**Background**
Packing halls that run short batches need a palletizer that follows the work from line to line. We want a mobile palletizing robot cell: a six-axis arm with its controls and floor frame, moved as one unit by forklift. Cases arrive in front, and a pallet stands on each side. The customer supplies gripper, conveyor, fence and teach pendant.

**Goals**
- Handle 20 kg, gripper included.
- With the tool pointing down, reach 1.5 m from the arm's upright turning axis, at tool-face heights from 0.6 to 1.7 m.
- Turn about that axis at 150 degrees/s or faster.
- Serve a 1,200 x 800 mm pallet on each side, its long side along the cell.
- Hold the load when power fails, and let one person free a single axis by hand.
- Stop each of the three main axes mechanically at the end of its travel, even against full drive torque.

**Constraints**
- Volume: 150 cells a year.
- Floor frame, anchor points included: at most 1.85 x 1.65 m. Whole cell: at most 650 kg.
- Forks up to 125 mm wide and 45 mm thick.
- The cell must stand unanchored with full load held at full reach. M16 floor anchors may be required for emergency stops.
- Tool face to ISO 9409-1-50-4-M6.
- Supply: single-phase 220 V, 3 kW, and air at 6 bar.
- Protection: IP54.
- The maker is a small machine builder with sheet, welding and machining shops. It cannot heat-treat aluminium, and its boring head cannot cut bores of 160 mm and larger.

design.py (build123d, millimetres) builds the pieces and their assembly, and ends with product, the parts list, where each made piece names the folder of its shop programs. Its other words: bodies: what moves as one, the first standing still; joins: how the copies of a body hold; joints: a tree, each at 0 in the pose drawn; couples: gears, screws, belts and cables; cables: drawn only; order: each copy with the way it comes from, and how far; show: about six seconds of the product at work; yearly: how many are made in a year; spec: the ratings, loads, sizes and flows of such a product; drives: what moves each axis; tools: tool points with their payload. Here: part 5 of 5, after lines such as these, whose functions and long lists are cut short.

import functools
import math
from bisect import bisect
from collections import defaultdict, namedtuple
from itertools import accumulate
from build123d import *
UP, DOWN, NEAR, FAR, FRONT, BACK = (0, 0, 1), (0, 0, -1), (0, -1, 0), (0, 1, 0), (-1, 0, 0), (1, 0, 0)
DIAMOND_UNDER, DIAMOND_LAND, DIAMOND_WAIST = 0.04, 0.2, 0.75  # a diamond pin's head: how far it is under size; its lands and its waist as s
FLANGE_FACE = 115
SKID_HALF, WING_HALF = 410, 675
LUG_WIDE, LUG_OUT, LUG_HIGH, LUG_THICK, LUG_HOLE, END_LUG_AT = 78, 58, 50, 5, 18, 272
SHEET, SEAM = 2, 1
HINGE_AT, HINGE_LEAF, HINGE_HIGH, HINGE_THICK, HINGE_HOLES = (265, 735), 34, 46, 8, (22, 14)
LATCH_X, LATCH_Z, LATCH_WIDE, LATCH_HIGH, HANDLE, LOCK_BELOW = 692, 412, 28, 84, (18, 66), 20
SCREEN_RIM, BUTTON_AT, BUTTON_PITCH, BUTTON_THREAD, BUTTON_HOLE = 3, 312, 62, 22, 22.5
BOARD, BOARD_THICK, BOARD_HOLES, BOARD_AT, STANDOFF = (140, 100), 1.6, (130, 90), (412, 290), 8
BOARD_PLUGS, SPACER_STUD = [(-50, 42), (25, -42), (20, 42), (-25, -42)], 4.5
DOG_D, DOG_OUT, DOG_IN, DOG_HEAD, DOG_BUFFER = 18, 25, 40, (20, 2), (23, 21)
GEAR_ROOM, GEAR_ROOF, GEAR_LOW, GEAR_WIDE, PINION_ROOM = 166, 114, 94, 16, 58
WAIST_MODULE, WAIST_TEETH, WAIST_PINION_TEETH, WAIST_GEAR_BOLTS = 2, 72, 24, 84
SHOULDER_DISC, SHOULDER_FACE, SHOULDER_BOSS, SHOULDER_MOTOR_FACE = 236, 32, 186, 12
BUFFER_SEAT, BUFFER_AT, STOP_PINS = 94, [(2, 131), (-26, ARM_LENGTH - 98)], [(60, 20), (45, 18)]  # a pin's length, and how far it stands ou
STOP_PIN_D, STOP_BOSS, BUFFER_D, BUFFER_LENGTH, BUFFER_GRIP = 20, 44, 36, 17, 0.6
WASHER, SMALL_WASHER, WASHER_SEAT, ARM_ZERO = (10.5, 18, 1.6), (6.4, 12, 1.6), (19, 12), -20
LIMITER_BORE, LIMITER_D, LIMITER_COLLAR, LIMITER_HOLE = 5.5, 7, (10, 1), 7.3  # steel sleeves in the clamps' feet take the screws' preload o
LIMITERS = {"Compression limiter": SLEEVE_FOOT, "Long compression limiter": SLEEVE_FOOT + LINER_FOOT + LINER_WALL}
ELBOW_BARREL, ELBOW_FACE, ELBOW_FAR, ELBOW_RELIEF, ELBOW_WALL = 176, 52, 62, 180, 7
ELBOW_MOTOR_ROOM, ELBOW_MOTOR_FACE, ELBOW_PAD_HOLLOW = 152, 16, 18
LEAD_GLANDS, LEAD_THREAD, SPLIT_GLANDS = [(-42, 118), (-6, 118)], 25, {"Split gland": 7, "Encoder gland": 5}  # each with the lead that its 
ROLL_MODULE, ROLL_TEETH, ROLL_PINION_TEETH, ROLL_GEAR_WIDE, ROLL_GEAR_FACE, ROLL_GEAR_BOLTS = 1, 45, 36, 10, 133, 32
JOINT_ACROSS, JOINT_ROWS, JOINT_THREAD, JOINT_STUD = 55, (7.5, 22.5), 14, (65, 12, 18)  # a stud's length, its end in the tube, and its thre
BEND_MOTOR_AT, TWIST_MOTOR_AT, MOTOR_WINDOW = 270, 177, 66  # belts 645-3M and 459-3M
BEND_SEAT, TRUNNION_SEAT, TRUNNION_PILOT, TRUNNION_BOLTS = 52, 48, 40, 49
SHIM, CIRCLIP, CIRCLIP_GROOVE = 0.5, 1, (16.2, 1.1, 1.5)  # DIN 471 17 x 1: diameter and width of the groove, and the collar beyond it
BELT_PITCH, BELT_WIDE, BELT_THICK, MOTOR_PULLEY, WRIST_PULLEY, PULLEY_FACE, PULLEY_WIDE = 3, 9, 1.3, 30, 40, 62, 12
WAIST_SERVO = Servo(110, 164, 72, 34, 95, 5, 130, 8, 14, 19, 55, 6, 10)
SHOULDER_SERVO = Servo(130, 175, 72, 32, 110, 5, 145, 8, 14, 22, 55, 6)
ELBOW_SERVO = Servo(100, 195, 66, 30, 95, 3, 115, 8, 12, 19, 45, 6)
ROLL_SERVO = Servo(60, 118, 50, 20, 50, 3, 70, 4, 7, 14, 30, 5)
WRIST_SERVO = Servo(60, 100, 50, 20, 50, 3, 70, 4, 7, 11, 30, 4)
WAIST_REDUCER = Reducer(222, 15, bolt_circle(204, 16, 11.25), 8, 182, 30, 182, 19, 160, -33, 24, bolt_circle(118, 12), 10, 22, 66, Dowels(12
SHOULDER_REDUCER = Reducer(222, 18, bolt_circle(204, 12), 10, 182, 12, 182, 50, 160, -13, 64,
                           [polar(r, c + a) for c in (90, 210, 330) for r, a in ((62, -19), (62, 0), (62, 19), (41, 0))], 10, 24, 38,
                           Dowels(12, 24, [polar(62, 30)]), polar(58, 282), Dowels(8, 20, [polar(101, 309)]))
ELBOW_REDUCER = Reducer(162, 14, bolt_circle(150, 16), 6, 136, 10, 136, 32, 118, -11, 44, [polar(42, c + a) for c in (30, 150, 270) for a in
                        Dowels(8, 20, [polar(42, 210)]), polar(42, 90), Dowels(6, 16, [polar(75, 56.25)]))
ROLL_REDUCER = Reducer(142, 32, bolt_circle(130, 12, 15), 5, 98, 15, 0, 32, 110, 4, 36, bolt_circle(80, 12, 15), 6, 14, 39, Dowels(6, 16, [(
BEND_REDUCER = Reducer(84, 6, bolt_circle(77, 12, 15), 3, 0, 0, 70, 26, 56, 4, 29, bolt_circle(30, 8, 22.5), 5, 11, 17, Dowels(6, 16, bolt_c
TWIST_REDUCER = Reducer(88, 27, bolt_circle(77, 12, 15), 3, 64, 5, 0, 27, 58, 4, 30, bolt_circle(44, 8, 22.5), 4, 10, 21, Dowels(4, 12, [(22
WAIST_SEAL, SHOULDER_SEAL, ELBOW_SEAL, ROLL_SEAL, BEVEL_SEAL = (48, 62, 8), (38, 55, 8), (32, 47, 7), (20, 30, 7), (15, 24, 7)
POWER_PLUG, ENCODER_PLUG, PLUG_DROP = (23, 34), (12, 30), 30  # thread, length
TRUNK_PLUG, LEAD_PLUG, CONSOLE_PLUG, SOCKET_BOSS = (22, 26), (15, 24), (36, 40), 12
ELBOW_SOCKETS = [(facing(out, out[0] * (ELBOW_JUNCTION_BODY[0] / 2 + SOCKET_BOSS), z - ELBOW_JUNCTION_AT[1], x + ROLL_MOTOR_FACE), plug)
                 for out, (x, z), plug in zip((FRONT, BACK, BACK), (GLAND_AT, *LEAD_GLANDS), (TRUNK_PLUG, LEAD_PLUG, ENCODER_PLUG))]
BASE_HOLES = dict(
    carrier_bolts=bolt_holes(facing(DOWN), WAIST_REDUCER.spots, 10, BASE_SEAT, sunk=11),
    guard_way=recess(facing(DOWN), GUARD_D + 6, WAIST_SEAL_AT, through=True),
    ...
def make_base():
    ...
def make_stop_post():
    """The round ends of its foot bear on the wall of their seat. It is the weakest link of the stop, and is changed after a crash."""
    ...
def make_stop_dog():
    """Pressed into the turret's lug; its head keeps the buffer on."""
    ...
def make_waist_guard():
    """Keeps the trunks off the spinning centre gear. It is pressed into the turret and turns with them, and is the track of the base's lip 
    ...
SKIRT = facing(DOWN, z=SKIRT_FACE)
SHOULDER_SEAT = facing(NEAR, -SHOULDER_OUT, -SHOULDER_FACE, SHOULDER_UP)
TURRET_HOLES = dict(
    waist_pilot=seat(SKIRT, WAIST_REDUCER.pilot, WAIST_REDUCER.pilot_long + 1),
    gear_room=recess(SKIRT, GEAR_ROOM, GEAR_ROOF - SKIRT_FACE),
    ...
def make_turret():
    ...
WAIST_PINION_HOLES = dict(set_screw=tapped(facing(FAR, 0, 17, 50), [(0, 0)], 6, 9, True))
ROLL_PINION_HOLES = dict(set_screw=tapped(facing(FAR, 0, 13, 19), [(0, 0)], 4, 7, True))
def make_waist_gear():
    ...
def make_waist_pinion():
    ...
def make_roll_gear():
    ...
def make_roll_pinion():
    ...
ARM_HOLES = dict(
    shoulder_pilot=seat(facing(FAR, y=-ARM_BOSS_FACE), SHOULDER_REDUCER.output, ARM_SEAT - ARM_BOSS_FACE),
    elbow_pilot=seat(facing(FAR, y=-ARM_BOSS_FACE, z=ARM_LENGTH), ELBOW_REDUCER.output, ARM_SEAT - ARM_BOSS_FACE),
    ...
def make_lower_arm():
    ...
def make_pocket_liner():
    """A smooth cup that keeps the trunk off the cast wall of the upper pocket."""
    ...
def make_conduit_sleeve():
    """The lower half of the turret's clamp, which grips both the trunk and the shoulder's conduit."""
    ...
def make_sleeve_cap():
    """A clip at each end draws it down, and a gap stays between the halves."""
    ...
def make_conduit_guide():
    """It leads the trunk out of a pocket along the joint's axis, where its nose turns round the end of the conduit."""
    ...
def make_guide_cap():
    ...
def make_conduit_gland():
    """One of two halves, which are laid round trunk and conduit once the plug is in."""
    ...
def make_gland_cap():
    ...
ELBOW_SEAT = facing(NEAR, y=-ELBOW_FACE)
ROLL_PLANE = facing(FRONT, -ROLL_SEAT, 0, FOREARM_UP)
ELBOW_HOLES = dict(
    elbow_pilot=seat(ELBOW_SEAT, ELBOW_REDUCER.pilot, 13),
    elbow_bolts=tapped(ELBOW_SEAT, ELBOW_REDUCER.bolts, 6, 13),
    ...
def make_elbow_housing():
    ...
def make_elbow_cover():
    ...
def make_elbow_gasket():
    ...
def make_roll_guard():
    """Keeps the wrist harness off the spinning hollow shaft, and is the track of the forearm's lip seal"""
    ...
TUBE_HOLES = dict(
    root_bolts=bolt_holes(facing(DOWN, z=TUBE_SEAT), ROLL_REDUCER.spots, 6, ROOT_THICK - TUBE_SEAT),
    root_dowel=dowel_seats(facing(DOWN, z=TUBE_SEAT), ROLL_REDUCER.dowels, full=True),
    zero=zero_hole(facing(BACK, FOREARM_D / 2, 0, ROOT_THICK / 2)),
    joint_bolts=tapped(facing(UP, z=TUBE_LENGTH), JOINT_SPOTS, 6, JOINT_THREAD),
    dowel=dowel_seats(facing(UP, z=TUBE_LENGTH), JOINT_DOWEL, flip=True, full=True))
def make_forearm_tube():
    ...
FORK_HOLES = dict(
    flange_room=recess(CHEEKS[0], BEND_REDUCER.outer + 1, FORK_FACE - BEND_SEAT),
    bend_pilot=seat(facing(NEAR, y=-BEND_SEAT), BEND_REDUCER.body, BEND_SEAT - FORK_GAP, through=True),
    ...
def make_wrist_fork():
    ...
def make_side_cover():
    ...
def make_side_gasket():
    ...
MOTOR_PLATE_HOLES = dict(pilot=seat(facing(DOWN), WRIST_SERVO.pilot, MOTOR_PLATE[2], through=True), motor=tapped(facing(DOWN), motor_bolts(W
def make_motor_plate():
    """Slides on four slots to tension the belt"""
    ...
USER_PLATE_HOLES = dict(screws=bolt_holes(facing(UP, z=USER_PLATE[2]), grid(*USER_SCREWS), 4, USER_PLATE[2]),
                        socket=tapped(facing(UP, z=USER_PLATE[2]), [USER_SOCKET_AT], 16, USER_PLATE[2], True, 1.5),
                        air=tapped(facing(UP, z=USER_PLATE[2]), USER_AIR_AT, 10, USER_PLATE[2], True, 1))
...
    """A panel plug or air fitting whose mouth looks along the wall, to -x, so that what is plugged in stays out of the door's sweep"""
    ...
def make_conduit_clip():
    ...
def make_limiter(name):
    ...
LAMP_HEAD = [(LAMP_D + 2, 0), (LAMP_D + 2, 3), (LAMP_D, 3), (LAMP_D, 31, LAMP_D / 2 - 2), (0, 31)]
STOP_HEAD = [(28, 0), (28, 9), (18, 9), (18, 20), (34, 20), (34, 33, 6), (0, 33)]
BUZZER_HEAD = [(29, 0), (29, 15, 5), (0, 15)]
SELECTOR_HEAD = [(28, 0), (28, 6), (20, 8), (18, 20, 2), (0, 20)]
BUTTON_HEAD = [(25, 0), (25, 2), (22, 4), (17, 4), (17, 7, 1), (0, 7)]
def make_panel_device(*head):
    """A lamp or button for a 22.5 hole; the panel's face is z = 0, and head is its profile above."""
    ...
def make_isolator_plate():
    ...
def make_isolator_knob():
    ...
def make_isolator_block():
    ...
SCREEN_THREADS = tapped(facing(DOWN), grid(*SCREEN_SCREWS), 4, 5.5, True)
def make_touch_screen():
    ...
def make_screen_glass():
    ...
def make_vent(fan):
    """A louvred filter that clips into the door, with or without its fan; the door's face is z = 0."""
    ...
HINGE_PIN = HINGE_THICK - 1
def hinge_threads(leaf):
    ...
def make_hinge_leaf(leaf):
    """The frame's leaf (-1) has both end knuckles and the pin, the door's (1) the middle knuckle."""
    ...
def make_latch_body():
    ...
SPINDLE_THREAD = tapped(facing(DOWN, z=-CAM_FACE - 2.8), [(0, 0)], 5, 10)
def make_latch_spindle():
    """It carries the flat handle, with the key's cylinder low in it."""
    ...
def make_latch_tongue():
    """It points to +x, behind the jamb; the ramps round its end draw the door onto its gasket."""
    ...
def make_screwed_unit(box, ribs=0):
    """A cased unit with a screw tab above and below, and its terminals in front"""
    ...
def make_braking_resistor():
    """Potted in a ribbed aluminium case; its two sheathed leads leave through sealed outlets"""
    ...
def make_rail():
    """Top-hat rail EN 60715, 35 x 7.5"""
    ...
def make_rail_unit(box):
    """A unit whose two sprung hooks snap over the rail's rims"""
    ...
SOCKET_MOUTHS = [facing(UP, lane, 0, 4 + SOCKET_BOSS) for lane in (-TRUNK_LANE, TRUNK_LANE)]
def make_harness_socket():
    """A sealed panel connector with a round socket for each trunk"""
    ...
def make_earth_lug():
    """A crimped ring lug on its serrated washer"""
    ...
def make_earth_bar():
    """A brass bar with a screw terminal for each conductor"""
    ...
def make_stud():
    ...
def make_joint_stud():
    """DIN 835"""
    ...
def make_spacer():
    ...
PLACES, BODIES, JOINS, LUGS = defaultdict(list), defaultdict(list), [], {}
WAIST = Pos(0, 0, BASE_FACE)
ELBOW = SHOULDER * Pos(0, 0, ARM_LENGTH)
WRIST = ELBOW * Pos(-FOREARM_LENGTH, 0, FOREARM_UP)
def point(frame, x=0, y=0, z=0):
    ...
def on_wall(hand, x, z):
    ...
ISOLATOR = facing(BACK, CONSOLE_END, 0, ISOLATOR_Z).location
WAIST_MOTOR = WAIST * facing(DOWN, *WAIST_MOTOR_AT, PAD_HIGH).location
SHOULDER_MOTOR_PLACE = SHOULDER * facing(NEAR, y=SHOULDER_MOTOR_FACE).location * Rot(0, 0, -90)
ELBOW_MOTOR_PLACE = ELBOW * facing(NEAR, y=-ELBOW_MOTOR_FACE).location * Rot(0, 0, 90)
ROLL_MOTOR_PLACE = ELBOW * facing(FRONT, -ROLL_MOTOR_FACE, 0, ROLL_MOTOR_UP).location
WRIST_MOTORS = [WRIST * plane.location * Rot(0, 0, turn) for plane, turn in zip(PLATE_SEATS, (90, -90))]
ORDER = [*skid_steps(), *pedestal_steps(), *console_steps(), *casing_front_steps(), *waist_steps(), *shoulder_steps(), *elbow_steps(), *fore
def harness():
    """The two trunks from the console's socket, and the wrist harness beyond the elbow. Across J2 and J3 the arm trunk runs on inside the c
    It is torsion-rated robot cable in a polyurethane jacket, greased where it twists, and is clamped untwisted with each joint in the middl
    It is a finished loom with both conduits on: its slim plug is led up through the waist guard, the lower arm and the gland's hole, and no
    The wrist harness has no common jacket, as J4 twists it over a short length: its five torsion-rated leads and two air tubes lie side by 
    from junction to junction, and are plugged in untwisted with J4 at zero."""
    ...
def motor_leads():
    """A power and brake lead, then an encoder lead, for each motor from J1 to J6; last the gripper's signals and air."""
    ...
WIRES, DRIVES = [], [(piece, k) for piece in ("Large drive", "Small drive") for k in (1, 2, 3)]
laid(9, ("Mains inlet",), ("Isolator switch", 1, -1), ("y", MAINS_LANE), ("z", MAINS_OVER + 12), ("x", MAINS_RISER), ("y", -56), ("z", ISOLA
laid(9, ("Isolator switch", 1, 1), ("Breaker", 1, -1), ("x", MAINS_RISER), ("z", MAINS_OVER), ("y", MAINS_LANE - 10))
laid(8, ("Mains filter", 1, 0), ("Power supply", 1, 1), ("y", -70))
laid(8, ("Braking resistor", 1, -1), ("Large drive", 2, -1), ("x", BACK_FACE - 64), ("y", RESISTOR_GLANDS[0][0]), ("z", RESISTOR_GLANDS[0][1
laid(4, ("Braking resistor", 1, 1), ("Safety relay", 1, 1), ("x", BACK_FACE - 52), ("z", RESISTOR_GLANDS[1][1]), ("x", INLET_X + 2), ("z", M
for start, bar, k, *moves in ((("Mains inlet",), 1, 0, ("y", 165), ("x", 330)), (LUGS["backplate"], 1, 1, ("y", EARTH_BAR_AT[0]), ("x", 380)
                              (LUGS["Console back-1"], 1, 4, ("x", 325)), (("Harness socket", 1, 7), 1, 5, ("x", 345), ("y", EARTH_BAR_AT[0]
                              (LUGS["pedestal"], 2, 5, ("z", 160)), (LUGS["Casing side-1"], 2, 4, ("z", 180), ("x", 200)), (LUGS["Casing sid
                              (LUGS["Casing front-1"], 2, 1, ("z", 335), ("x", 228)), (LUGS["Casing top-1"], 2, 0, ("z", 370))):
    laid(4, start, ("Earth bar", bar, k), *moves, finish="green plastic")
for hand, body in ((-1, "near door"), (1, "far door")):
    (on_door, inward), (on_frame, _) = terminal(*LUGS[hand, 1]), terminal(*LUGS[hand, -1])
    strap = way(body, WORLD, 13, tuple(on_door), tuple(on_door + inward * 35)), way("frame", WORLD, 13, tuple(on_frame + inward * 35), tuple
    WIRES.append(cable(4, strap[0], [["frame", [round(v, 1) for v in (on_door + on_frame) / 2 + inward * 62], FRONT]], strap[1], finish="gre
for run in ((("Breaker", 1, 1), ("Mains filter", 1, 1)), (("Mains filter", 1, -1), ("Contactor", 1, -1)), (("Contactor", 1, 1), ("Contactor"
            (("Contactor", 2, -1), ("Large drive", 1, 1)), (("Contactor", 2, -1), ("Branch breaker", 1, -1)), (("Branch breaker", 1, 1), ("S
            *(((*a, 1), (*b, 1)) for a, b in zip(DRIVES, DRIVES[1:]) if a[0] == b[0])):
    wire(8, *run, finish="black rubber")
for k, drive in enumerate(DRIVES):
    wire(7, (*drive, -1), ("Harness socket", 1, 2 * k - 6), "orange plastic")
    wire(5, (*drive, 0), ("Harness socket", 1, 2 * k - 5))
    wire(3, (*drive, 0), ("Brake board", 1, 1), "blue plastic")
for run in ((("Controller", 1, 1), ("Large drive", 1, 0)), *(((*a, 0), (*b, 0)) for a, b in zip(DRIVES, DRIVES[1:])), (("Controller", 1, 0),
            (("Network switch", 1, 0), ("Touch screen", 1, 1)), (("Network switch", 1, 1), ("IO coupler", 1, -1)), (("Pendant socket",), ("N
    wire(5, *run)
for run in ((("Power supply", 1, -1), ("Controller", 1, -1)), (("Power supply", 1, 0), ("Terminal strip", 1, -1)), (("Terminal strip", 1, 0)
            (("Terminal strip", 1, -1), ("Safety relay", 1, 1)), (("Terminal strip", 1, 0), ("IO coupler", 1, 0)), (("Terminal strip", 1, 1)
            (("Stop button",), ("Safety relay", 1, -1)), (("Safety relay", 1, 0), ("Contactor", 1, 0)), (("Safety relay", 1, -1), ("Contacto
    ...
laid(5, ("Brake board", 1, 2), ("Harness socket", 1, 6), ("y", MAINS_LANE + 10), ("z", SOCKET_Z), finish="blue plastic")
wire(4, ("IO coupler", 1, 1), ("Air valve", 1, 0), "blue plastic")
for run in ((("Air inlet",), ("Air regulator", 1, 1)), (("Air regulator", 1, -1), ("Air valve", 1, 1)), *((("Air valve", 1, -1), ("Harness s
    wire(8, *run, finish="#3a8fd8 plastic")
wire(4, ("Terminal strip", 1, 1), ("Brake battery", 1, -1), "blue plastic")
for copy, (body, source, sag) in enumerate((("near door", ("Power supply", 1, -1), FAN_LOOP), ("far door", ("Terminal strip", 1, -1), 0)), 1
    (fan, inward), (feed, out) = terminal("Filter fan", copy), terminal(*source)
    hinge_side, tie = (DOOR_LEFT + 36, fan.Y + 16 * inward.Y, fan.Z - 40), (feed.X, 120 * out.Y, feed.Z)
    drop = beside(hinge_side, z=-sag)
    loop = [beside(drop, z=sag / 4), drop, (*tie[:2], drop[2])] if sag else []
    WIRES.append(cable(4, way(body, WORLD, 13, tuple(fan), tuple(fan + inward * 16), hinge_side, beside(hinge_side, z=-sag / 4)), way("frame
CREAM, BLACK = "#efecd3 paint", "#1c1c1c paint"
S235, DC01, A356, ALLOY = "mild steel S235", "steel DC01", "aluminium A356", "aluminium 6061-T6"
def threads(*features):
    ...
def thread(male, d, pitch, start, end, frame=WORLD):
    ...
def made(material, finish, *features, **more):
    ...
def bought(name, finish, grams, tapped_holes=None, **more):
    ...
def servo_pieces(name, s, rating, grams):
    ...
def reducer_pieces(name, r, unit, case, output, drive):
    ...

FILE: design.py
# The arm's cap screws are class 12.9. They, the studs, their class 10 nuts and all set screws go in with thread locker, which also seals those that reach a grease chamber.
# The reducers' bolts carry the torque by friction, on degreased faces: M10 are drawn to 40 kN, M6 to 10, M5 to 9 and M4 to 6.
# The M6 at both ends of the forearm tube are drawn to 10 kN, which puts 127 MPa on the machined aluminium under their washers.
# The reducers' and motors' faces, the user plate, the console's foot and the slot round the mounting plate get a bead of liquid gasket, which is not drawn
STANDARDS = {"Screw": "ISO4762", "Button screw": "ISO7380", "Bolt": "ISO4017", "Set screw": "ISO4026"}
SCREWS = {name: (kind, *map(int, size.split("x"))) for name in PLACES for kind, _, size in [name.partition(" M")] if kind in STANDARDS}
PANEL_THREAD = thread(True, BUTTON_THREAD, 1, 0, -14)

MADE = {
    **{name: made(S235, BLACK) for name in ("Cross tube", "Fork tube", "Front rail", "Middle rail", "Rear rail", "End rail", "Wing end", "Wing back", "Foot lug", "Anchor plate",
                                            "Deck", "Foot plate", "Post", "Head plate")},
    "Tie": made(S235, BLACK, TIE_HOLES),
    **{name: made(DC01, CREAM) for name in ("Casing front", "Casing side", "Casing top", "Near console side", "Far console side", "Console end", "Console top", "Console back",
                                            "Near door", "Far door", "Near jamb", "Far jamb")},
    "Mounting plate": made(S235, "blackened steel", MOUNT_HOLES),
    "Door gasket": made("foam", "black foam"),
    "Backplate": made(S235, "zinc steel"),
    "Brake board": made("FR4", "green plastic"),
    "Base": made("ductile iron", CREAM, BASE_HOLES),
    "Stop post": made("alloy steel 42CrMo4", "blackened steel"),
    "Stop dog": made("alloy steel 42CrMo4", "blackened steel"),
    "Waist guard": made(ALLOY, "aluminium"),
    "Turret": made("ductile iron", CREAM, TURRET_HOLES),
    "Waist gear": made("alloy steel 42CrMo4", "steel"),
    "Waist pinion": made("alloy steel 42CrMo4", "steel", WAIST_PINION_HOLES),
    "Lower arm": made(A356, CREAM, ARM_HOLES),
    "Pocket liner": made("PA12", "#262626 plastic"),
    "Conduit sleeve": made("PA12", "black plastic"),
    "Elbow housing": made(A356, CREAM, ELBOW_HOLES),
    "Elbow cover": made("ABS", CREAM.replace("paint", "plastic")),
    "Elbow gasket": made("rubber NBR", "#cfccb8 rubber"),
    "Roll guard": made(ALLOY, "aluminium"),
    "Roll gear": made("alloy steel 42CrMo4", "steel"),
    "Roll pinion": made("alloy steel 42CrMo4", "steel", ROLL_PINION_HOLES),
    "Forearm tube": made(A356, CREAM, TUBE_HOLES),
    "Wrist fork": made(A356, CREAM, FORK_HOLES),
    "Side cover": made(A356, CREAM),
    "Side gasket": made("rubber NBR", "#cfccb8 rubber"),
    "Motor plate": made(ALLOY, "aluminium", MOTOR_PLATE_HOLES),
    "User plate": made(ALLOY, "black anodised aluminium", USER_PLATE_HOLES),
    "Wrist housing": made(A356, CREAM, WRIST_HOLES),
    "Trunnion": made("steel C45", "steel"),
    "Bevel shaft": made("alloy steel 42CrMo4", "steel"),
    "Twist shaft": made("alloy steel 42CrMo4", "steel"),
    "Tool flange": made("alloy steel 42CrMo4", "blackened steel", FLANGE_HOLES),
    "Conduit guide": made("PA12", "black plastic"),
    "Sleeve cap": made("PA12", "black plastic"),
    "Conduit gland": made("PA12", "black plastic"),
    "Seam gasket": made("foam", "black foam"),
    "Guide cap": made("PA12", "black plastic"),
    "Gland cap": made("PA12", "black plastic"),
}
SHIMS = {"Mesh": (10, 16), "Inner": (17, 24), "Outer": (25, 35)}
HINGE, LATCH, ISOLATOR_UNIT, SCREEN_UNIT = "cabinet hinge 68 x 46", "quarter-turn cabinet latch with flat locking handle", "main isolator 2-pole 32 A, red and yellow handle", "touch screen panel 24 V 15 W"
BOUGHT = {
    **servo_pieces("Waist", WAIST_SERVO, "1.8 kW 6 N m 3000 rpm", 6500), **servo_pieces("Shoulder", SHOULDER_SERVO, "3 kW 10 N m 3000 rpm", 9500),
    **servo_pieces("Elbow", ELBOW_SERVO, "1.5 kW 4.8 N m 3000 rpm", 5200), **servo_pieces("Roll", ROLL_SERVO, "400 W 1.27 N m, 6000 rpm at most", 1600), **servo_pieces("Wrist", WRIST_SERVO, "200 W 0.64 N m, 6000 rpm at most", 1200),
    **reducer_pieces("Waist", WAIST_REDUCER, "hollow cycloidal reducer, frame 220, 33:1, with centre gear and roller main bearings for 3400 N m running", 4700, 8300, 1050),
    **reducer_pieces("Shoulder", SHOULDER_REDUCER, "cycloidal reducer size 125N, 121:1, with main bearing and input gear", 3900, 9300, 700),
    **reducer_pieces("Elbow", ELBOW_REDUCER, "cycloidal reducer size 42N, 105:1, with main bearing and input gear", 1550, 4400, 350),
    **reducer_pieces("Roll", ROLL_REDUCER, "sealed hollow cycloidal reducer, frame 140, 69:1, with roller main bearings for 1160 N m running", 2100, 2100, 400),
    **reducer_pieces("Bend", BEND_REDUCER, "flat strain wave reducer size 25, 80:1, with input shaft and crossed-roller bearing", 330, 440, 45),
    **reducer_pieces("Twist", TWIST_REDUCER, "flat strain wave reducer size 25, 50:1, with crossed-roller bearing", 500, 440, 70),
    **{f"Bearing {number} {ring}": {"bought": f"BEARING {number}"} for number in (6902, 6003) for ring in ("inner", "outer")},
    **{f"Bearing 6812 {ring}": bought("ball bearing 6812-2RS, 60 x 78 x 10", "steel", grams) for ring, grams in (("inner", 36), ("outer", 68))},
    **{f"{name} seal": bought(f"rotary shaft seal {d} x {outside} x {wide}", "black rubber", outside // 4, material="rubber NBR")
       for name, (d, outside, wide) in (("Waist", WAIST_SEAL), ("Shoulder", SHOULDER_SEAL), ("Elbow", ELBOW_SEAL), ("Roll", ROLL_SEAL), ("Bevel", BEVEL_SEAL))},
    **{name: {"bought": f"{STANDARDS[kind]} M{m}x{length}", "finish": "blackened steel" if kind == "Bolt" or name in ("Screw M8x20", "Button screw M4x12", "Set screw M8x10", "Set screw M6x8") else "zinc steel"} for name, (kind, m, length) in SCREWS.items()},
    "Support washer": bought("support washer DIN 988 15 x 21 x 2", "steel", 2),
    **{f"Dowel {size}": {"bought": f"ISO2338 {size}"} for size in ("12x24", "6x16")},
    **{f"Diamond pin {d}x{long}": bought(f"hardened diamond locating pin {d} x {long}, shank m6, head {d - DIAMOND_UNDER:g}", "steel", grams, material="bearing steel 100Cr6")
       for d, long, grams in ((12, 24, 17), (8, 20, 6), (6, 16, 3), (4, 12, 1))},
    "Hardened washer": bought("washer ISO 7092 10.5 x 18 x 1.6, 300 HV", "zinc steel", 2),
    "Small washer": bought("washer ISO 7089 6.4 x 12 x 1.6, 300 HV", "zinc steel", 1),
    **{f"{name} shim": bought(f"shim ring DIN 988 {bore} x {outside} x {SHIM}, picked from 0.1 to 1", "steel", round(0.00785 * SHIM * math.pi / 4 * (outside ** 2 - bore ** 2), 1))
       for name, (bore, outside) in SHIMS.items()},
    "Circlip": bought("circlip DIN 471 17 x 1", "blackened steel", 0.8, material="spring steel", flexible=True),
    "Motor pulley": bought("timing pulley HTD 30-3M-09, keyed", "aluminium", 18, threads(pulley_thread(MOTOR_PULLEY))),
    "Wrist pulley": bought("timing pulley HTD 40-3M-09, flatted bore", "aluminium", 32, threads(pulley_thread(WRIST_PULLEY))),
    "Bend belt": bought("toothed belt HTD 645-3M-9", "black rubber", 14, material="rubber CR"),
    "Twist belt": bought("toothed belt HTD 459-3M-9", "black rubber", 10, material="rubber CR"),
    "Bevel gear": bought("hardened mitre gear, module 1.5, 20 teeth", "steel", 48, threads(BEVEL_THREAD)),
    "Stop buffer": bought("polyurethane sleeve 36 x 17, 95 Shore A, tight on a 20 mm pin", "black rubber", 14, material="TPU"),
    "Dog buffer": bought("polyurethane sleeve 23 x 21, 95 Shore A, tight on an 18 mm pin", "black rubber", 4, material="TPU"),
    "Stop pin": bought("hardened dowel pin ISO 8734 20 x 60", "steel", 147, material="bearing steel 100Cr6"),
    "Short stop pin": bought("hardened dowel pin ISO 8734 20 x 45", "steel", 110, material="bearing steel 100Cr6"),
    "Power plug": bought("M23 angled motor plug, 6 poles 30 A, 60 A peak", "black plastic", 90, thread(False, 23, 1, -9, 0)),
    "Encoder plug": bought("M12 encoder plug, 8 poles", "black plastic", 20, thread(False, 12, 1, -9, 0)),
    "Lead plug": bought("M15 motor plug, 6 poles 16 A, 48 A peak", "black plastic", 25, thread(False, LEAD_PLUG[0], 1, -9, 0)),
    "Trunk plug": bought("slim hybrid plug M22 with power, signal and air contacts, 16 A, 48 A peak", "black plastic", 50, thread(False, TRUNK_PLUG[0], 1, -9, 0)),
    "Console plug": bought("hybrid plug M36, IP67, with cable grip, 40 A, 80 A peak", "black plastic", 140, thread(False, CONSOLE_PLUG[0], 1, -9, 0)),
    "Junction": bought("five-port harness connector 30 A, 60 A peak, with encoder backup cell, its metal shell on the earth pin", "black paint", 170),
    "Elbow junction": bought("seven-port harness connector 30 A, 60 A peak, with two air ways and encoder backup cell, its metal shell on the earth pin", "aluminium", 170,
                             [t for plane, (d, _) in ELBOW_SOCKETS for t in thread(True, d, 1, -10, 0, plane.location)]),
    "Wrist junction": bought("eight-port harness connector 10 A, with two push-in air ways, its metal shell on the earth pin", "aluminium", 60, threads(junction_threads())),
    "Trunk clamp": bought("twin cable clamp 19 and 16", "black plastic", 40, material="PP"),
    "Guard grommet": bought("slit cable grommet 45, punched for cables 19 and 16", "black rubber", 25, material="rubber NBR"),
    **{name: bought(f"flanged steel spacer sleeve {LIMITER_BORE} x {LIMITER_D} x {long}, for M5", "zinc steel", round(0.4 + 0.12 * long, 1)) for name, long in LIMITERS.items()},
    "Conduit clip": bought("worm-drive clip 25 to 40, 6 wide", "stainless steel", 8),
    "Tail clip": bought("worm-drive clip 25 to 40, 6 wide, black", "blackened steel", 8),
    **{name: bought(f"split cable gland M25 for a lead with its plug on, with a slit reducing seal for {d} mm", "black plastic", 14, thread(True, LEAD_THREAD, 1.5, 0, -8)) for name, d in SPLIT_GLANDS.items()},
    "Lead gland": bought("cable gland M16, short", "black plastic", 8, thread(True, 16, 1.5, 0, -8)),
    "Gland nut": bought("gland nut M16", "black plastic", 2, thread(False, 16, 1.5, 0, 4)),
    "Gripper socket": bought("panel socket M16, 8 poles, with cap", "grey plastic", 25, thread(True, 16, 1.5, 0, -6)),
    "Air port": bought("push-in bulkhead union M10x1, for 4 mm tube at both ends", "nickel", 14, thread(True, 10, 1, 0, -AIR_THREAD)),
    "Touch screen": bought(SCREEN_UNIT, "#a3a3a8 paint", 2200, threads(SCREEN_THREADS)),
    "Screen glass": bought(SCREEN_UNIT, "#3c3c3e plastic", 200),
    "Red lamp": bought("dome signal lamp 24 V 2 W, red", "#d8141a plastic", 70, PANEL_THREAD),
    "Green lamp": bought("dome signal lamp 24 V 2 W, green", "#19cf55 plastic", 70, PANEL_THREAD),
    "Stop button": bought("emergency stop button, two break contacts 24 V 3 A", "#e0505a plastic", 50, PANEL_THREAD),
    "Buzzer": bought("panel buzzer 24 V 1 W", "#b01016 plastic", 25, PANEL_THREAD),
    "Push button": bought("metal push button 24 V 2 A", "stainless steel", 30, PANEL_THREAD),
    "Brake selector": bought("rotary selector 24 V 2 A, off and six ways", "black plastic", 45, PANEL_THREAD),
    "Panel nut": bought("panel nut M22x1", "nickel", 6, thread(False, BUTTON_THREAD, 1, 0, 4)),
    "Isolator plate": bought(ISOLATOR_UNIT, "#e6d21e plastic", 50, PANEL_THREAD),
    "Isolator knob": bought(ISOLATOR_UNIT, "#c4161c plastic", 30),
    "Isolator switch": bought("isolator contact block 2-pole 250 V 32 A", "grey plastic", 160, thread(False, BUTTON_THREAD, 1, -SHEET, -15)),
    "Mains inlet": bought("mains inlet, angled panel plug M20, 2 poles and earth, 250 V 25 A", "grey plastic", 40, thread(True, 20, 1.5, 0, -8)),
    "Mains inlet nut": bought("panel nut M20", "grey plastic", 4, thread(False, 20, 1.5, 0, 4)),
    "Air inlet": bought("angled bulkhead air fitting M14x1, 8 mm tube", "nickel", 22, thread(True, 14, 1, 0, -8)),
    "Air inlet nut": bought("bulkhead nut M14x1", "nickel", 3, thread(False, 14, 1, 0, 4)),
    "Harness socket": bought("twin hybrid panel socket M36, IP67, with flange seal and air contacts, 40 A, 80 A peak", "grey paint", 300,
                             [t for mouth in SOCKET_MOUTHS for t in thread(True, CONSOLE_PLUG[0], 1, -10, 0, mouth.location)]),
    "Large drive": bought("servo drive 220 V, 15 A rated, 45 A peak, real-time Ethernet, brake output, safe torque off, safely limited speed and position", "dark grey plastic", 1900),
    "Small drive": bought("servo drive 220 V, 2.8 A rated, 10 A peak, real-time Ethernet, brake output, safe torque off, safely limited speed and position", "dark grey plastic", 850),
    "Controller": bought("robot controller, industrial computer 24 V 30 W", "blue paint", 1300),

    "Braking resistor": bought("potted braking resistor 25 ohm 300 W, IP65, with thermal cut-out and sheathed leads", "aluminium", 700),
    "Mains filter": bought("mains filter 250 V 25 A", "zinc steel", 700),
    "Power supply": bought("power supply 220 V to 24 V 10 A, with input fuse and current limit", "aluminium", 750),
    "Air regulator": bought("air filter regulator with pressure switch", "grey paint", 350),
    "Air valve": bought("solenoid valve 5/3, two coils 24 V 2 W", "aluminium", 180),
    "Breaker": bought("circuit breaker 2-pole C25", "white plastic", 240, material="PA6"),
    "Branch breaker": bought("circuit breaker 2-pole C10", "white plastic", 240, material="PA6"),
    "Contactor": bought("contactor 25 A, 24 V coil", "grey plastic", 420, material="PA6"),
    "Safety relay": bought("configurable two-channel safety relay 24 V 6 A, with delayed contacts and inputs for stops, guard, enabling switch, mode key and reset", "yellow plastic", 340, material="PA6"),
    "Network switch": bought("Ethernet switch 24 V 3 W", "blue plastic", 220, material="PA6"),
    "IO coupler": bought("bus coupler 24 V, 16 inputs and 16 outputs", "light grey plastic", 300, material="PA6"),
    "Terminal strip": bought("fused terminal strip 24 V, 20 ways", "grey plastic", 180, material="PA6"),
    "Brake battery": bought("24 V buffer module 2 A, with 0.8 Ah battery charged at 0.3 A", "grey plastic", 1100, material="PA6"),
    "Earth lug": bought("ring earth lug M5 with serrated lock washer", "tin", 3, material="copper"),
    "Earth stud": {"bought": "STUD M5x12", "finish": CREAM},
    "Earth bar": bought("earth bar, 6 ways", "brass", 120, material="brass C360"),
    "Nut M5": {"bought": "ISO4032 M5"},
    "Nut M6": {"bought": "ISO4032 M6"},
    "Joint stud": bought("stud DIN 835 M6 x 65, class 10.9", "zinc steel", 16, thread(True, 6, 1, 0, -JOINT_STUD[1]) + thread(True, 6, 1, JOINT_STUD[0] - JOINT_STUD[2], JOINT_STUD[0]), material="bolt steel 23MnB4"),
    "Clinch nut": {"bought": "CLINCH M4"},
    "Guard socket": bought("angled panel socket M16, 12 poles, for the fence switch or light curtain and the stop and reset buttons outside it", "grey plastic", 35, thread(True, 16, 1.5, 0, -8)),
    "Guard socket nut": bought("panel nut M16", "nickel", 3, thread(False, 16, 1.5, 0, 4)),
    "Pendant socket": bought("angled panel socket M20, 17 poles, for a teach pendant with stop button, enabling switch, mode key and Ethernet", "grey plastic", 50, thread(True, 20, 1.5, 0, -8)),
    "Pendant socket nut": bought("panel nut M20", "nickel", 5, thread(False, 20, 1.5, 0, 4)),
    "Nut M4": {"bought": "ISO4032 M4"},
    "Rail": bought("top-hat rail EN 60715 35 x 7.5", "zinc steel", 118),
    "Spacer": bought("hexagon spacer M3 x 8, male and female", "brass", 1.5, thread(True, 3, 0.5, 0, -SPACER_STUD) + thread(False, 3, 0.5, STANDOFF, 1)),
    "Hinge frame leaf": bought(HINGE, BLACK, 75, threads(hinge_threads(-1))),
    "Hinge door leaf": bought(HINGE, BLACK, 70, threads(hinge_threads(1))),
    "Latch body": bought(LATCH, "chrome", 85, thread(True, BUTTON_THREAD, 1, 0, -14)),
    "Latch spindle": bought(LATCH, "chrome", 45, threads(SPINDLE_THREAD)),
    "Latch tongue": bought("latch tongue 43 mm", "zinc steel", 19),
    "Filter fan": bought("filter fan 24 V 4 W, IP54, with guard", "#d6d6d8 plastic", 380, material="ABS"),
    "Exhaust filter": bought("exhaust filter, IP54", "#d6d6d8 plastic", 160, material="ABS"),
}


def copies(piece, shape):
    return [place * shape for place in PLACES[piece]]


def screws(piece):
    return copies(piece, make_screw(*SCREWS[piece]))


if __name__ == "__main__":
    assembly = Compound(children=[
        *copies("Cross tube", make_cross_tube()),  # Cross tube
        *copies("Fork tube", make_fork_tube()),  # Fork tube
        *copies("Front rail", make_front_rail()),  # Front rail
        *copies("Middle rail", make_middle_rail()),  # Middle rail
        *copies("Rear rail", make_rear_rail()),  # Rear rail
        *copies("End rail", make_end_rail()),  # End rail
        *copies("Wing end", make_wing_end()),  # Wing end
        *copies("Wing back", make_wing_back()),  # Wing back
        *copies("Foot lug", make_foot_lug()),  # Foot lug
        *copies("Anchor plate", make_anchor_plate()),  # Anchor plate
        *copies("Deck", make_deck()),  # Deck
        *copies("Foot plate", make_foot_plate()),  # Foot plate
        *copies("Post", make_post()),  # Post
        *copies("Tie", make_tie()),  # Tie
        *copies("Head plate", make_head_plate()),  # Head plate
        *copies("Casing front", make_casing_front()),  # Casing front
        *copies("Casing side", make_casing_side()),  # Casing side
        *copies("Casing top", make_casing_top()),  # Casing top
        *copies("Near console side", make_near_console_side()),  # Near console side
        *copies("Far console side", make_far_console_side()),  # Far console side
        *copies("Console end", make_console_end()),  # Console end
        *copies("Console top", make_console_top()),  # Console top
        *copies("Console back", make_console_back()),  # Console back
        *copies("Near door", make_near_door()),  # Near door
        *copies("Far door", make_far_door()),  # Far door
        *copies("Near jamb", make_near_jamb()),  # Near jamb
        *copies("Far jamb", make_far_jamb()),  # Far jamb
        *copies("Mounting plate", make_mounting_plate()),  # Mounting plate
        *copies("Door gasket", make_door_gasket()),  # Door gasket
        *copies("Seam gasket", make_seam_gasket()),  # Seam gasket
        *copies("Backplate", make_backplate()),  # Backplate
        *copies("Brake board", make_brake_board()),  # Brake board
        *copies("Base", make_base()),  # Base
        *copies("Stop post", make_stop_post()),  # Stop post
        *copies("Stop dog", make_stop_dog()),  # Stop dog
        *copies("Waist guard", make_waist_guard()),  # Waist guard
        *copies("Turret", make_turret()),  # Turret
        *copies("Waist gear", make_waist_gear()),  # Waist gear
        *copies("Waist pinion", make_waist_pinion()),  # Waist pinion
        *copies("Lower arm", make_lower_arm()),  # Lower arm
        *copies("Pocket liner", make_pocket_liner()),  # Pocket liner
        *copies("Conduit sleeve", make_conduit_sleeve()),  # Conduit sleeve
        *copies("Conduit guide", make_conduit_guide()),  # Conduit guide
        *copies("Sleeve cap", make_sleeve_cap()),  # Sleeve cap
        *copies("Conduit gland", make_conduit_gland()),  # Conduit gland
        *copies("Guide cap", make_guide_cap()),  # Guide cap
        *copies("Gland cap", make_gland_cap()),  # Gland cap
        *copies("Elbow housing", make_elbow_housing()),  # Elbow housing
        *copies("Elbow cover", make_elbow_cover()),  # Elbow cover
        *copies("Elbow gasket", make_elbow_gasket()),  # Elbow gasket
        *copies("Roll guard", make_roll_guard()),  # Roll guard
        *copies("Roll gear", make_roll_gear()),  # Roll gear
        *copies("Roll pinion", make_roll_pinion()),  # Roll pinion
        *copies("Forearm tube", make_forearm_tube()),  # Forearm tube
        *copies("Wrist fork", make_wrist_fork()),  # Wrist fork
        *copies("Side cover", make_side_cover()),  # Side cover
        *copies("Side gasket", make_side_gasket()),  # Side gasket
        *copies("Motor plate", make_motor_plate()),  # Motor plate
        *copies("User plate", make_user_plate()),  # User plate
        *copies("Wrist housing", make_wrist_housing()),  # Wrist housing
        *copies("Trunnion", make_trunnion()),  # Trunnion
        *copies("Bevel shaft", make_bevel_shaft()),  # Bevel shaft
        *copies("Twist shaft", make_twist_shaft()),  # Twist shaft
        *copies("Tool flange", make_tool_flange()),  # Tool flange
        *copies("Waist motor", make_servo_case(WAIST_SERVO)),  # Waist motor
        *copies("Waist motor shaft", make_servo_rotor(WAIST_SERVO)),  # Waist motor shaft
        *copies("Shoulder motor", make_servo_case(SHOULDER_SERVO)),  # Shoulder motor
        *copies("Shoulder motor shaft", make_servo_rotor(SHOULDER_SERVO)),  # Shoulder motor shaft
        *copies("Elbow motor", make_servo_case(ELBOW_SERVO)),  # Elbow motor
        *copies("Elbow motor shaft", make_servo_rotor(ELBOW_SERVO)),  # Elbow motor shaft
        *copies("Roll motor", make_servo_case(ROLL_SERVO)),  # Roll motor
        *copies("Roll motor shaft", make_servo_rotor(ROLL_SERVO)),  # Roll motor shaft
        *copies("Wrist motor", make_servo_case(WRIST_SERVO)),  # Wrist motor
        *copies("Wrist motor shaft", make_servo_rotor(WRIST_SERVO)),  # Wrist motor shaft
        *copies("Waist reducer case", make_reducer_case(WAIST_REDUCER)),  # Waist reducer case
        *copies("Waist reducer output", make_reducer_output(WAIST_REDUCER)),  # Waist reducer output
        *copies("Waist reducer input", make_reducer_input(WAIST_REDUCER)),  # Waist reducer input
        *copies("Shoulder reducer case", make_reducer_case(SHOULDER_REDUCER)),  # Shoulder reducer case
        *copies("Shoulder reducer output", make_reducer_output(SHOULDER_REDUCER)),  # Shoulder reducer output
        *copies("Shoulder reducer input", make_reducer_input(SHOULDER_REDUCER, SHOULDER_SERVO, -SHOULDER_FACE - SHOULDER_MOTOR_FACE)),  # Shoulder reducer input
        *copies("Elbow reducer case", make_reducer_case(ELBOW_REDUCER)),  # Elbow reducer case
        *copies("Elbow reducer output", make_reducer_output(ELBOW_REDUCER)),  # Elbow reducer output
        *copies("Elbow reducer input", make_reducer_input(ELBOW_REDUCER, ELBOW_SERVO, ELBOW_MOTOR_FACE - ELBOW_FACE)),  # Elbow reducer input
        *copies("Roll reducer case", make_reducer_case(ROLL_REDUCER)),  # Roll reducer case
        *copies("Roll reducer output", make_reducer_output(ROLL_REDUCER)),  # Roll reducer output
        *copies("Roll reducer input", make_reducer_input(ROLL_REDUCER)),  # Roll reducer input
        *copies("Bend reducer case", make_reducer_case(BEND_REDUCER)),  # Bend reducer case
        *copies("Bend reducer output", make_reducer_output(BEND_REDUCER)),  # Bend reducer output
        *copies("Bend reducer input", make_reducer_input(BEND_REDUCER)),  # Bend reducer input
        *copies("Twist reducer case", make_reducer_case(TWIST_REDUCER)),  # Twist reducer case
        *copies("Twist reducer output", make_reducer_output(TWIST_REDUCER)),  # Twist reducer output
        *copies("Twist reducer input", make_reducer_input(TWIST_REDUCER)),  # Twist reducer input
        *copies("Bearing 6902 inner", make_bearing_ring(6902, True)),  # Bearing 6902 inner
        *copies("Bearing 6902 outer", make_bearing_ring(6902, False)),  # Bearing 6902 outer
        *copies("Bearing 6003 inner", make_bearing_ring(6003, True)),  # Bearing 6003 inner
        *copies("Bearing 6003 outer", make_bearing_ring(6003, False)),  # Bearing 6003 outer
        *copies("Bearing 6812 inner", make_bearing_ring(6812, True)),  # Bearing 6812 inner
        *copies("Bearing 6812 outer", make_bearing_ring(6812, False)),  # Bearing 6812 outer
        *copies("Waist seal", make_seal(*WAIST_SEAL)),  # Waist seal
        *copies("Shoulder seal", make_seal(*SHOULDER_SEAL)),  # Shoulder seal
        *copies("Elbow seal", make_seal(*ELBOW_SEAL)),  # Elbow seal
        *copies("Roll seal", make_seal(*ROLL_SEAL)),  # Roll seal
        *copies("Bevel seal", make_seal(*BEVEL_SEAL)),  # Bevel seal
        *copies("Support washer", make_ring(15, 21, 2)),  # Support washer
        *copies("Dowel 12x24", make_dowel(12, 24)),  # Dowel 12x24
        *copies("Dowel 6x16", make_dowel(6, 16)),  # Dowel 6x16
        *copies("Diamond pin 12x24", make_diamond_pin(12, 24)),  # Diamond pin 12x24
        *copies("Diamond pin 8x20", make_diamond_pin(8, 20)),  # Diamond pin 8x20
        *copies("Diamond pin 6x16", make_diamond_pin(6, 16)),  # Diamond pin 6x16
        *copies("Diamond pin 4x12", make_diamond_pin(4, 12)),  # Diamond pin 4x12
        *copies("Hardened washer", make_ring(*WASHER)),  # Hardened washer
        *copies("Small washer", make_ring(*SMALL_WASHER)),  # Small washer
        *copies("Mesh shim", make_shim(*SHIMS["Mesh"])),  # Mesh shim
        *copies("Inner shim", make_shim(*SHIMS["Inner"])),  # Inner shim
        *copies("Outer shim", make_shim(*SHIMS["Outer"])),  # Outer shim
        *copies("Circlip", make_circlip()),  # Circlip
        *copies("Motor pulley", make_pulley(MOTOR_PULLEY)),  # Motor pulley
        *copies("Wrist pulley", make_pulley(WRIST_PULLEY)),  # Wrist pulley
        *copies("Bend belt", make_belt(BEND_MOTOR_AT)),  # Bend belt
        *copies("Twist belt", make_belt(TWIST_MOTOR_AT)),  # Twist belt
        *copies("Bevel gear", make_bevel_gear()),  # Bevel gear
        *copies("Stop buffer", make_ring(STOP_PIN_D - BUFFER_GRIP, BUFFER_D, BUFFER_LENGTH)),  # Stop buffer
        *copies("Stop pin", make_dowel(STOP_PIN_D, STOP_PINS[0][0])),  # Stop pin
        *copies("Short stop pin", make_dowel(STOP_PIN_D, STOP_PINS[1][0])),  # Short stop pin
        *copies("Dog buffer", make_ring(DOG_D - BUFFER_GRIP, *DOG_BUFFER)),  # Dog buffer
        *copies("Power plug", make_plug(*POWER_PLUG, PLUG_DROP)),  # Power plug
        *copies("Encoder plug", make_plug(*ENCODER_PLUG, 0)),  # Encoder plug
        *copies("Lead plug", make_plug(*LEAD_PLUG, 0)),  # Lead plug
        *copies("Trunk plug", make_plug(*TRUNK_PLUG, 0)),  # Trunk plug
        *copies("Console plug", make_plug(*CONSOLE_PLUG, 0)),  # Console plug
        *copies("Junction", make_junction()),  # Junction
        *copies("Elbow junction", make_elbow_junction()),  # Elbow junction
        *copies("Wrist junction", make_wrist_junction()),  # Wrist junction
        *copies("Trunk clamp", make_trunk_clamp()),  # Trunk clamp
        *copies("Conduit clip", make_conduit_clip()),  # Conduit clip
        *copies("Tail clip", make_conduit_clip()),  # Tail clip
        *copies("Compression limiter", make_limiter("Compression limiter")),  # Compression limiter
        *copies("Long compression limiter", make_limiter("Long compression limiter")),  # Long compression limiter
        *copies("Guard grommet", make_guard_grommet()),  # Guard grommet
        *copies("Split gland", make_split_gland("Split gland")),  # Split gland
        *copies("Encoder gland", make_split_gland("Encoder gland")),  # Encoder gland
        *copies("Lead gland", make_fitting(16, 8, 8, 20, (17, 6), (20, 18))),  # Lead gland
        *copies("Gland nut", make_nut(16, 20, 4)),  # Gland nut
        *copies("Gripper socket", make_fitting(16, 6, 0, 0, (24, 3), (20, 9), (26, 14))),  # Gripper socket
        *copies("Air port", make_air_port()),  # Air port
        *copies("Touch screen", make_touch_screen()),  # Touch screen
        *copies("Screen glass", make_screen_glass()),  # Screen glass
        *copies("Red lamp", make_panel_device(*LAMP_HEAD)),  # Red lamp
        *copies("Green lamp", make_panel_device(*LAMP_HEAD)),  # Green lamp
        *copies("Stop button", make_panel_device(*STOP_HEAD)),  # Stop button
        *copies("Buzzer", make_panel_device(*BUZZER_HEAD)),  # Buzzer
        *copies("Push button", make_panel_device(*BUTTON_HEAD)),  # Push button
        *copies("Brake selector", make_panel_device(*SELECTOR_HEAD)),  # Brake selector
        *copies("Panel nut", make_nut(BUTTON_THREAD, 26, 4)),  # Panel nut
        *copies("Isolator plate", make_isolator_plate()),  # Isolator plate
        *copies("Isolator knob", make_isolator_knob()),  # Isolator knob
        *copies("Isolator switch", make_isolator_block()),  # Isolator switch
        *copies("Mains inlet", make_angled_inlet(20, 24, 26, 21, 3)),  # Mains inlet
        *copies("Mains inlet nut", make_nut(20, 24, 4)),  # Mains inlet nut
        *copies("Air inlet", make_angled_inlet(14, 17, 18, 8)),  # Air inlet
        *copies("Air inlet nut", make_nut(14, 17, 4)),  # Air inlet nut
        *copies("Harness socket", make_harness_socket()),  # Harness socket
        *copies("Large drive", make_screwed_unit(LARGE_DRIVE, 8)),  # Large drive
        *copies("Small drive", make_screwed_unit(SMALL_DRIVE, 5)),  # Small drive
        *copies("Controller", make_screwed_unit(CONTROLLER)),  # Controller
        *copies("Braking resistor", make_braking_resistor()),  # Braking resistor
        *copies("Mains filter", make_screwed_unit(MAINS_FILTER)),  # Mains filter
        *copies("Power supply", make_screwed_unit(POWER_SUPPLY)),  # Power supply
        *copies("Air regulator", make_screwed_unit(REGULATOR)),  # Air regulator
        *copies("Air valve", make_screwed_unit(AIR_VALVE)),  # Air valve
        *copies("Breaker", make_rail_unit(BREAKER)),  # Breaker
        *copies("Branch breaker", make_rail_unit(BREAKER)),  # Branch breaker
        *copies("Contactor", make_rail_unit(CONTACTOR)),  # Contactor
        *copies("Safety relay", make_rail_unit(SAFETY_RELAY)),  # Safety relay
        *copies("Network switch", make_rail_unit(NETWORK_SWITCH)),  # Network switch
        *copies("IO coupler", make_rail_unit(IO_COUPLER)),  # IO coupler
        *copies("Terminal strip", make_rail_unit(TERMINALS)),  # Terminal strip
        *copies("Brake battery", make_rail_unit(BRAKE_BATTERY)),  # Brake battery
        *copies("Earth lug", make_earth_lug()),  # Earth lug
        *copies("Earth stud", make_stud()),  # Earth stud
        *copies("Earth bar", make_earth_bar()),  # Earth bar
        *copies("Clinch nut", make_clinch_nut()),  # Clinch nut
        *copies("Guard socket", make_angled_inlet(16, 20, 20, 16, 12)),  # Guard socket
        *copies("Guard socket nut", make_nut(16, 20, 4)),  # Guard socket nut
        *copies("Pendant socket", make_angled_inlet(20, 24, 24, 20, 17)),  # Pendant socket
        *copies("Pendant socket nut", make_nut(20, 24, 4)),  # Pendant socket nut
        *copies("Nut M4", make_nut(4, 7, 3.2)),  # Nut M4
        *copies("Nut M5", make_nut(5, 8, 4.7)),  # Nut M5
        *copies("Nut M6", make_nut(6, 10, 5.2)),  # Nut M6
        *copies("Joint stud", make_joint_stud()),  # Joint stud
        *copies("Rail", make_rail()),  # Rail
        *copies("Spacer", make_spacer()),  # Spacer
        *copies("Hinge frame leaf", make_hinge_leaf(-1)),  # Hinge frame leaf
        *copies("Hinge door leaf", make_hinge_leaf(1)),  # Hinge door leaf
        *copies("Latch body", make_latch_body()),  # Latch body
        *copies("Latch spindle", make_latch_spindle()),  # Latch spindle
        *copies("Latch tongue", make_latch_tongue()),  # Latch tongue
        *copies("Filter fan", make_vent(True)),  # Filter fan
        *copies("Exhaust filter", make_vent(False)),  # Exhaust filter
        *screws("Bolt M14x35"),  # Bolt M14x35
        *screws("Bolt M16x35"),  # Bolt M16x35
        *screws("Bolt M16x45"),  # Bolt M16x45
        *screws("Button screw M4x6"),  # Button screw M4x6
        *screws("Button screw M4x8"),  # Button screw M4x8
        *screws("Button screw M4x10"),  # Button screw M4x10
        *screws("Button screw M4x12"),  # Button screw M4x12
        *screws("Button screw M5x8"),  # Button screw M5x8
        *screws("Button screw M5x10"),  # Button screw M5x10
        *screws("Screw M3x6"),  # Screw M3x6
        *screws("Screw M3x10"),  # Screw M3x10
        *screws("Screw M3x12"),  # Screw M3x12
        *screws("Screw M3x16"),  # Screw M3x16
        *screws("Screw M3x30"),  # Screw M3x30
        *screws("Screw M4x6"),  # Screw M4x6
        *screws("Screw M4x8"),  # Screw M4x8
        *screws("Screw M4x12"),  # Screw M4x12
        *screws("Screw M4x16"),  # Screw M4x16
        *screws("Screw M4x20"),  # Screw M4x20
        *screws("Screw M4x40"),  # Screw M4x40
        *screws("Screw M5x8"),  # Screw M5x8
        *screws("Screw M5x12"),  # Screw M5x12
        *screws("Screw M5x16"),  # Screw M5x16
        *screws("Screw M5x20"),  # Screw M5x20
        *screws("Screw M5x30"),  # Screw M5x30
        *screws("Screw M6x25"),  # Screw M6x25
        *screws("Screw M6x30"),  # Screw M6x30
        *screws("Screw M8x20"),  # Screw M8x20
        *screws("Screw M8x25"),  # Screw M8x25
        *screws("Screw M8x30"),  # Screw M8x30
        *screws("Screw M10x25"),  # Screw M10x25
        *screws("Screw M10x30"),  # Screw M10x30
        *screws("Screw M10x35"),  # Screw M10x35
        *screws("Screw M10x45"),  # Screw M10x45
        *screws("Set screw M4x5"),  # Set screw M4x5
        *screws("Set screw M4x6"),  # Set screw M4x6
        *screws("Set screw M4x10"),  # Set screw M4x10
        *screws("Set screw M6x8"),  # Set screw M6x8
        *screws("Set screw M8x10"),  # Set screw M8x10
        *screws("Set screw M10x10"),  # Set screw M10x10
    ])


def hinge(name, on, moves, frame, axis, **more):
    return {"name": name, "type": "hinge", "on": on, "moves": moves, "at": point(frame), "axis": list(axis), **more}


def geared(follows, drive, ratio, *between):
    return {"follows": follows, "drive": drive, "ratio": ratio, "between": list(between)}


def reduced(follows, drive, ratio, name):
    return geared(follows, drive, ratio, f"{name} reducer input-1", f"{name} reducer output-1") | {"unit": True}


def drive(joint, name, copy, rated, peak, speed, **more):
    return {"joint": joint, "by": [f"{name} motor-{copy}", f"{name} motor shaft-{copy}"], "rated": rated, "peak": peak, "speed": speed, "brake": True, **more}


def door_joints(hand, name, copy):
    return [hinge(f"{name} door", "frame", f"{name} door", on_wall(hand, HINGE_X, HINGE_AT[0]) * Pos(0, 0, HINGE_PIN), (0, 0, hand), range=[0, 110], after={f"{name} latch": 90}, holds_by="hand"),
            hinge(f"{name} latch", f"{name} door", f"{name} latch", on_wall(hand, LATCH_X, LATCH_Z), FAR, range=[0, 90], holds_by=[f"Latch body-{copy}", f"Latch spindle-{copy}"])]


def pose(*angles, seconds=1.0):
    return {"move": dict(zip(("J1", "J2", "J3", "J4", "J5", "J6"), angles)), "seconds": seconds}


product = {
    "name": "Relocatable six-axis palletizing cell",
    "yearly": 150,
    "pieces": {**{name: {"folder": name.lower().replace(" ", "_"), **piece} for name, piece in MADE.items()}, **BOUGHT},
    "bodies": {"frame": BODIES["frame"], **BODIES},
    "joins": JOINS,
    # Buffered hard stops lie less than 4 degrees beyond both ends of J1, J2 and J3, and bear the drives' peak torque. The drives' safe position limits act first.
    # Each axis is zeroed with a gauge in a pair of reamed holes across its joint; cells in the junctions keep the encoders' count while the harness is unplugged.
    "joints": [
        hinge("J1", "frame", "turret", WAIST * SKIRT.location, UP, range=[-170, 170]),
        hinge("J2", "turret", "lower arm", WAIST * SHOULDER_SEAT.location, NEAR, range=[-85, 140]),
        hinge("J3", "lower arm", "elbow", ELBOW * ELBOW_SEAT.location, FAR, range=[-80, 150]),
        hinge("J4", "elbow", "forearm", ELBOW * ROLL_PLANE.location, FRONT, range=[-180, 180]),
        hinge("J5", "forearm", "wrist", WRIST, NEAR, range=[-125, 125]),
        hinge("J6", "wrist", "flange", WRIST * NOSE_PLANE.offset(15).location, FRONT, range=[-360, 360]),
        hinge("waist gear", "turret", "waist gear", WAIST * Pos(0, 0, GEAR_LOW), UP),
        hinge("waist rotor", "turret", "waist rotor", WAIST_MOTOR, UP),
        hinge("shoulder rotor", "turret", "shoulder rotor", SHOULDER_MOTOR_PLACE, NEAR),
        hinge("elbow rotor", "elbow", "elbow rotor", ELBOW_MOTOR_PLACE, FAR),
        hinge("roll gear", "elbow", "roll gear", ELBOW * ROLL_PLANE.location, FRONT),
        hinge("roll rotor", "elbow", "roll rotor", ROLL_MOTOR_PLACE, FRONT),
        hinge("bend input", "forearm", "bend input", WRIST * Pos(0, -BEND_SEAT), NEAR),
        hinge("bend rotor", "forearm", "bend rotor", WRIST_MOTORS[0], NEAR),
        hinge("twist shaft", "wrist", "twist shaft", WRIST * Pos(-TWIST_BEARINGS, 0), FRONT),
        hinge("bevel shaft", "wrist", "bevel shaft", WRIST * Pos(0, TRUNNION_SEAT), FAR),
        hinge("twist rotor", "forearm", "twist rotor", WRIST_MOTORS[1], FAR),
        *door_joints(-1, "near", 1),
        *door_joints(1, "far", 2),
        hinge("isolator", "frame", "isolator", ISOLATOR, BACK, range=[0, 90], holds_by=["Isolator plate-1", "Isolator knob-1"]),
    ],

    "couples": [
        reduced("waist gear", "J1", 33, "Waist"),
        geared("waist rotor", "waist gear", -WAIST_TEETH / WAIST_PINION_TEETH, "Waist pinion-1", "Waist gear-1"),
        reduced("shoulder rotor", "J2", 121, "Shoulder"),
        reduced("elbow rotor", "J3", -105, "Elbow"),
        reduced("roll gear", "J4", -69, "Roll"),
        geared("roll rotor", "roll gear", -ROLL_TEETH / ROLL_PINION_TEETH, "Roll pinion-1", "Roll gear-1"),
        reduced("bend input", "J5", -80, "Bend"),
        {"follows": "bend rotor", "drive": "bend input", "between": ["Motor pulley-1", "Wrist pulley-1"], "belt": "Bend belt-1"},
        reduced("twist shaft", "J6", -50, "Twist"),
        geared("bevel shaft", "twist shaft", -1, "Bevel gear-1", "Bevel gear-2"),
        {"follows": "twist rotor", "drive": "bevel shaft", "between": ["Motor pulley-2", "Wrist pulley-2"], "belt": "Twist belt-1"},
    ],
    # Motor torque x ratio x efficiency, N m: J1 6 x 99 x 0.85, J2 10 x 121 x 0.85, J3 4.8 x 105 x 0.85, J4 1.27 x 86.25 x 0.7, J5 0.64 x 106.7 x 0.75, J6 0.64 x 66.7 x 0.72.
    # Tilting moment with 20 kg, at the peak torque of J2 and of J3: 2850 N m on the J1 bearings (3400 allowed running), and 780 N m on those of J4 (1160).
    "drives": [
        drive("J1", "Waist", 1, 490, 1225, 170),
        drive("J2", "Shoulder", 1, 1000, 2500, 150),
        drive("J3", "Elbow", 1, 400, 1000, 170),
        drive("J4", "Roll", 1, 60, 150, 300),
        drive("J5", "Wrist", 1, 50, 120, 300),
        drive("J6", "Wrist", 2, 30, 70, 450, **{"with": "J5"}),
    ],
    "tools": [{"on": "Tool flange-1", "at": point(WRIST, -FLANGE_FACE), "payload_kg": 20}],
    # 220 V 25 A rail, in pairs of 4 mm2: inlet, isolator, breaker, filter, then both contactors in series to the large drives, and by the branch breaker to the small ones;
    # the filter also feeds the 24 V supply. The braking resistor hangs on the large drives' common bus, and its cut-out opens the safety relay.
    # Earth, one conductor a terminal: the inner bar takes inlet, backplate, console, deck and harness; the outer bar the pedestal and the four casing panels. Straps go to the doors,
    # and a core in each trunk to each junction's shell and motor.
    # J1, J2, J3: a large drive each (15 A, 45 A peak). J4, J5, J6: a small drive each (2.8 A, 10 A peak).
    # The controller limits all motors together to 2.2 kW at their shafts, which keeps the cell under 3 kW.
    # Each drive's power and encoder cable go to the harness socket. The turret trunk serves J1 and J2 by the turret junction; the arm trunk, through both conduits,
    # serves J3 and J4 by the elbow junction; the wrist harness serves J5, J6 and the gripper's socket and air ports by the wrist junction.
    # 24 V 10 A rail, loaded with 7.8 A: controller, brake battery's charger, drives' logic, touch screen, pendant, network switch, IO coupler, safety relay and both fans. The coupler reads the desk's three
    # buttons and the pressure switch, and switches lamps, buzzer, valve and gripper. The six brakes (0.8 A at most) have a channel each on the brake board, which
    # that axis's drive switches, and cores in the motors' power leads. The button on the far wall, while it is held, opens the one brake that the selector names, with the drives dead.
    # The brake battery feeds button and selector, also in a power cut.
    # Any stop button (desk, pendant, fence) or the guard opens both channels of the safety relay. The drives stop; then it takes their torque off, and drops both contactors
    # and the brake board's supply. Only the button outside the fence, on the guard socket, resets it, and the arm is started from there or from the pendant: the desk lies within reach.
    # With the pendant's key at teach the guard may be open; the arm then moves only while the enabling switch is held, at a safely limited 250 mm/s. Fence and pendant are the user's.
    # Air at 6 bar: inlet, regulator, valve, then two 4 mm tubes in the arm trunk and the wrist harness to the two bulkhead unions, which feed the gripper's ejector and its blow-off.
    # A trunk, and the link from drive to drive, is a bundle of cores and tubes that is drawn as one cable; air tubes are drawn as cables too
    "cables": [*harness(), *motor_leads(), *WIRES],
    "order": ORDER,
    "show": [pose(0, 25, -15, 0, 50, 0, seconds=1.2), pose(0, 48, -12, 0, 30, 0, seconds=0.8), pose(0, 20, 0, 0, 70, 0, seconds=0.8), pose(100, 30, -20, 20, 40, 90, seconds=1.2),
             pose(100, 58, -22, 0, 10, 190, seconds=0.8), pose(100, 20, 0, 0, 70, 190, seconds=0.8), pose(-80, 15, -10, -60, 65, 0, seconds=1.6), pose(0, 0, 0, 0, 0, 0, seconds=1.2)],
    "spec": {"grams": 550000, "volts": 220, "watts": 3000, "ip": 54, "size": [None, 2 * (WING_HALF + LUG_OUT), None], "mates": [["Tool flange-1", "PCD 50"]],
             "flows": [{"of": "air", "bar": 6, "in": point(union, z=-AIR_THREAD), "out": point(union, z=8), "bore": 2.4} for union in PLACES["Air port"]]},
}
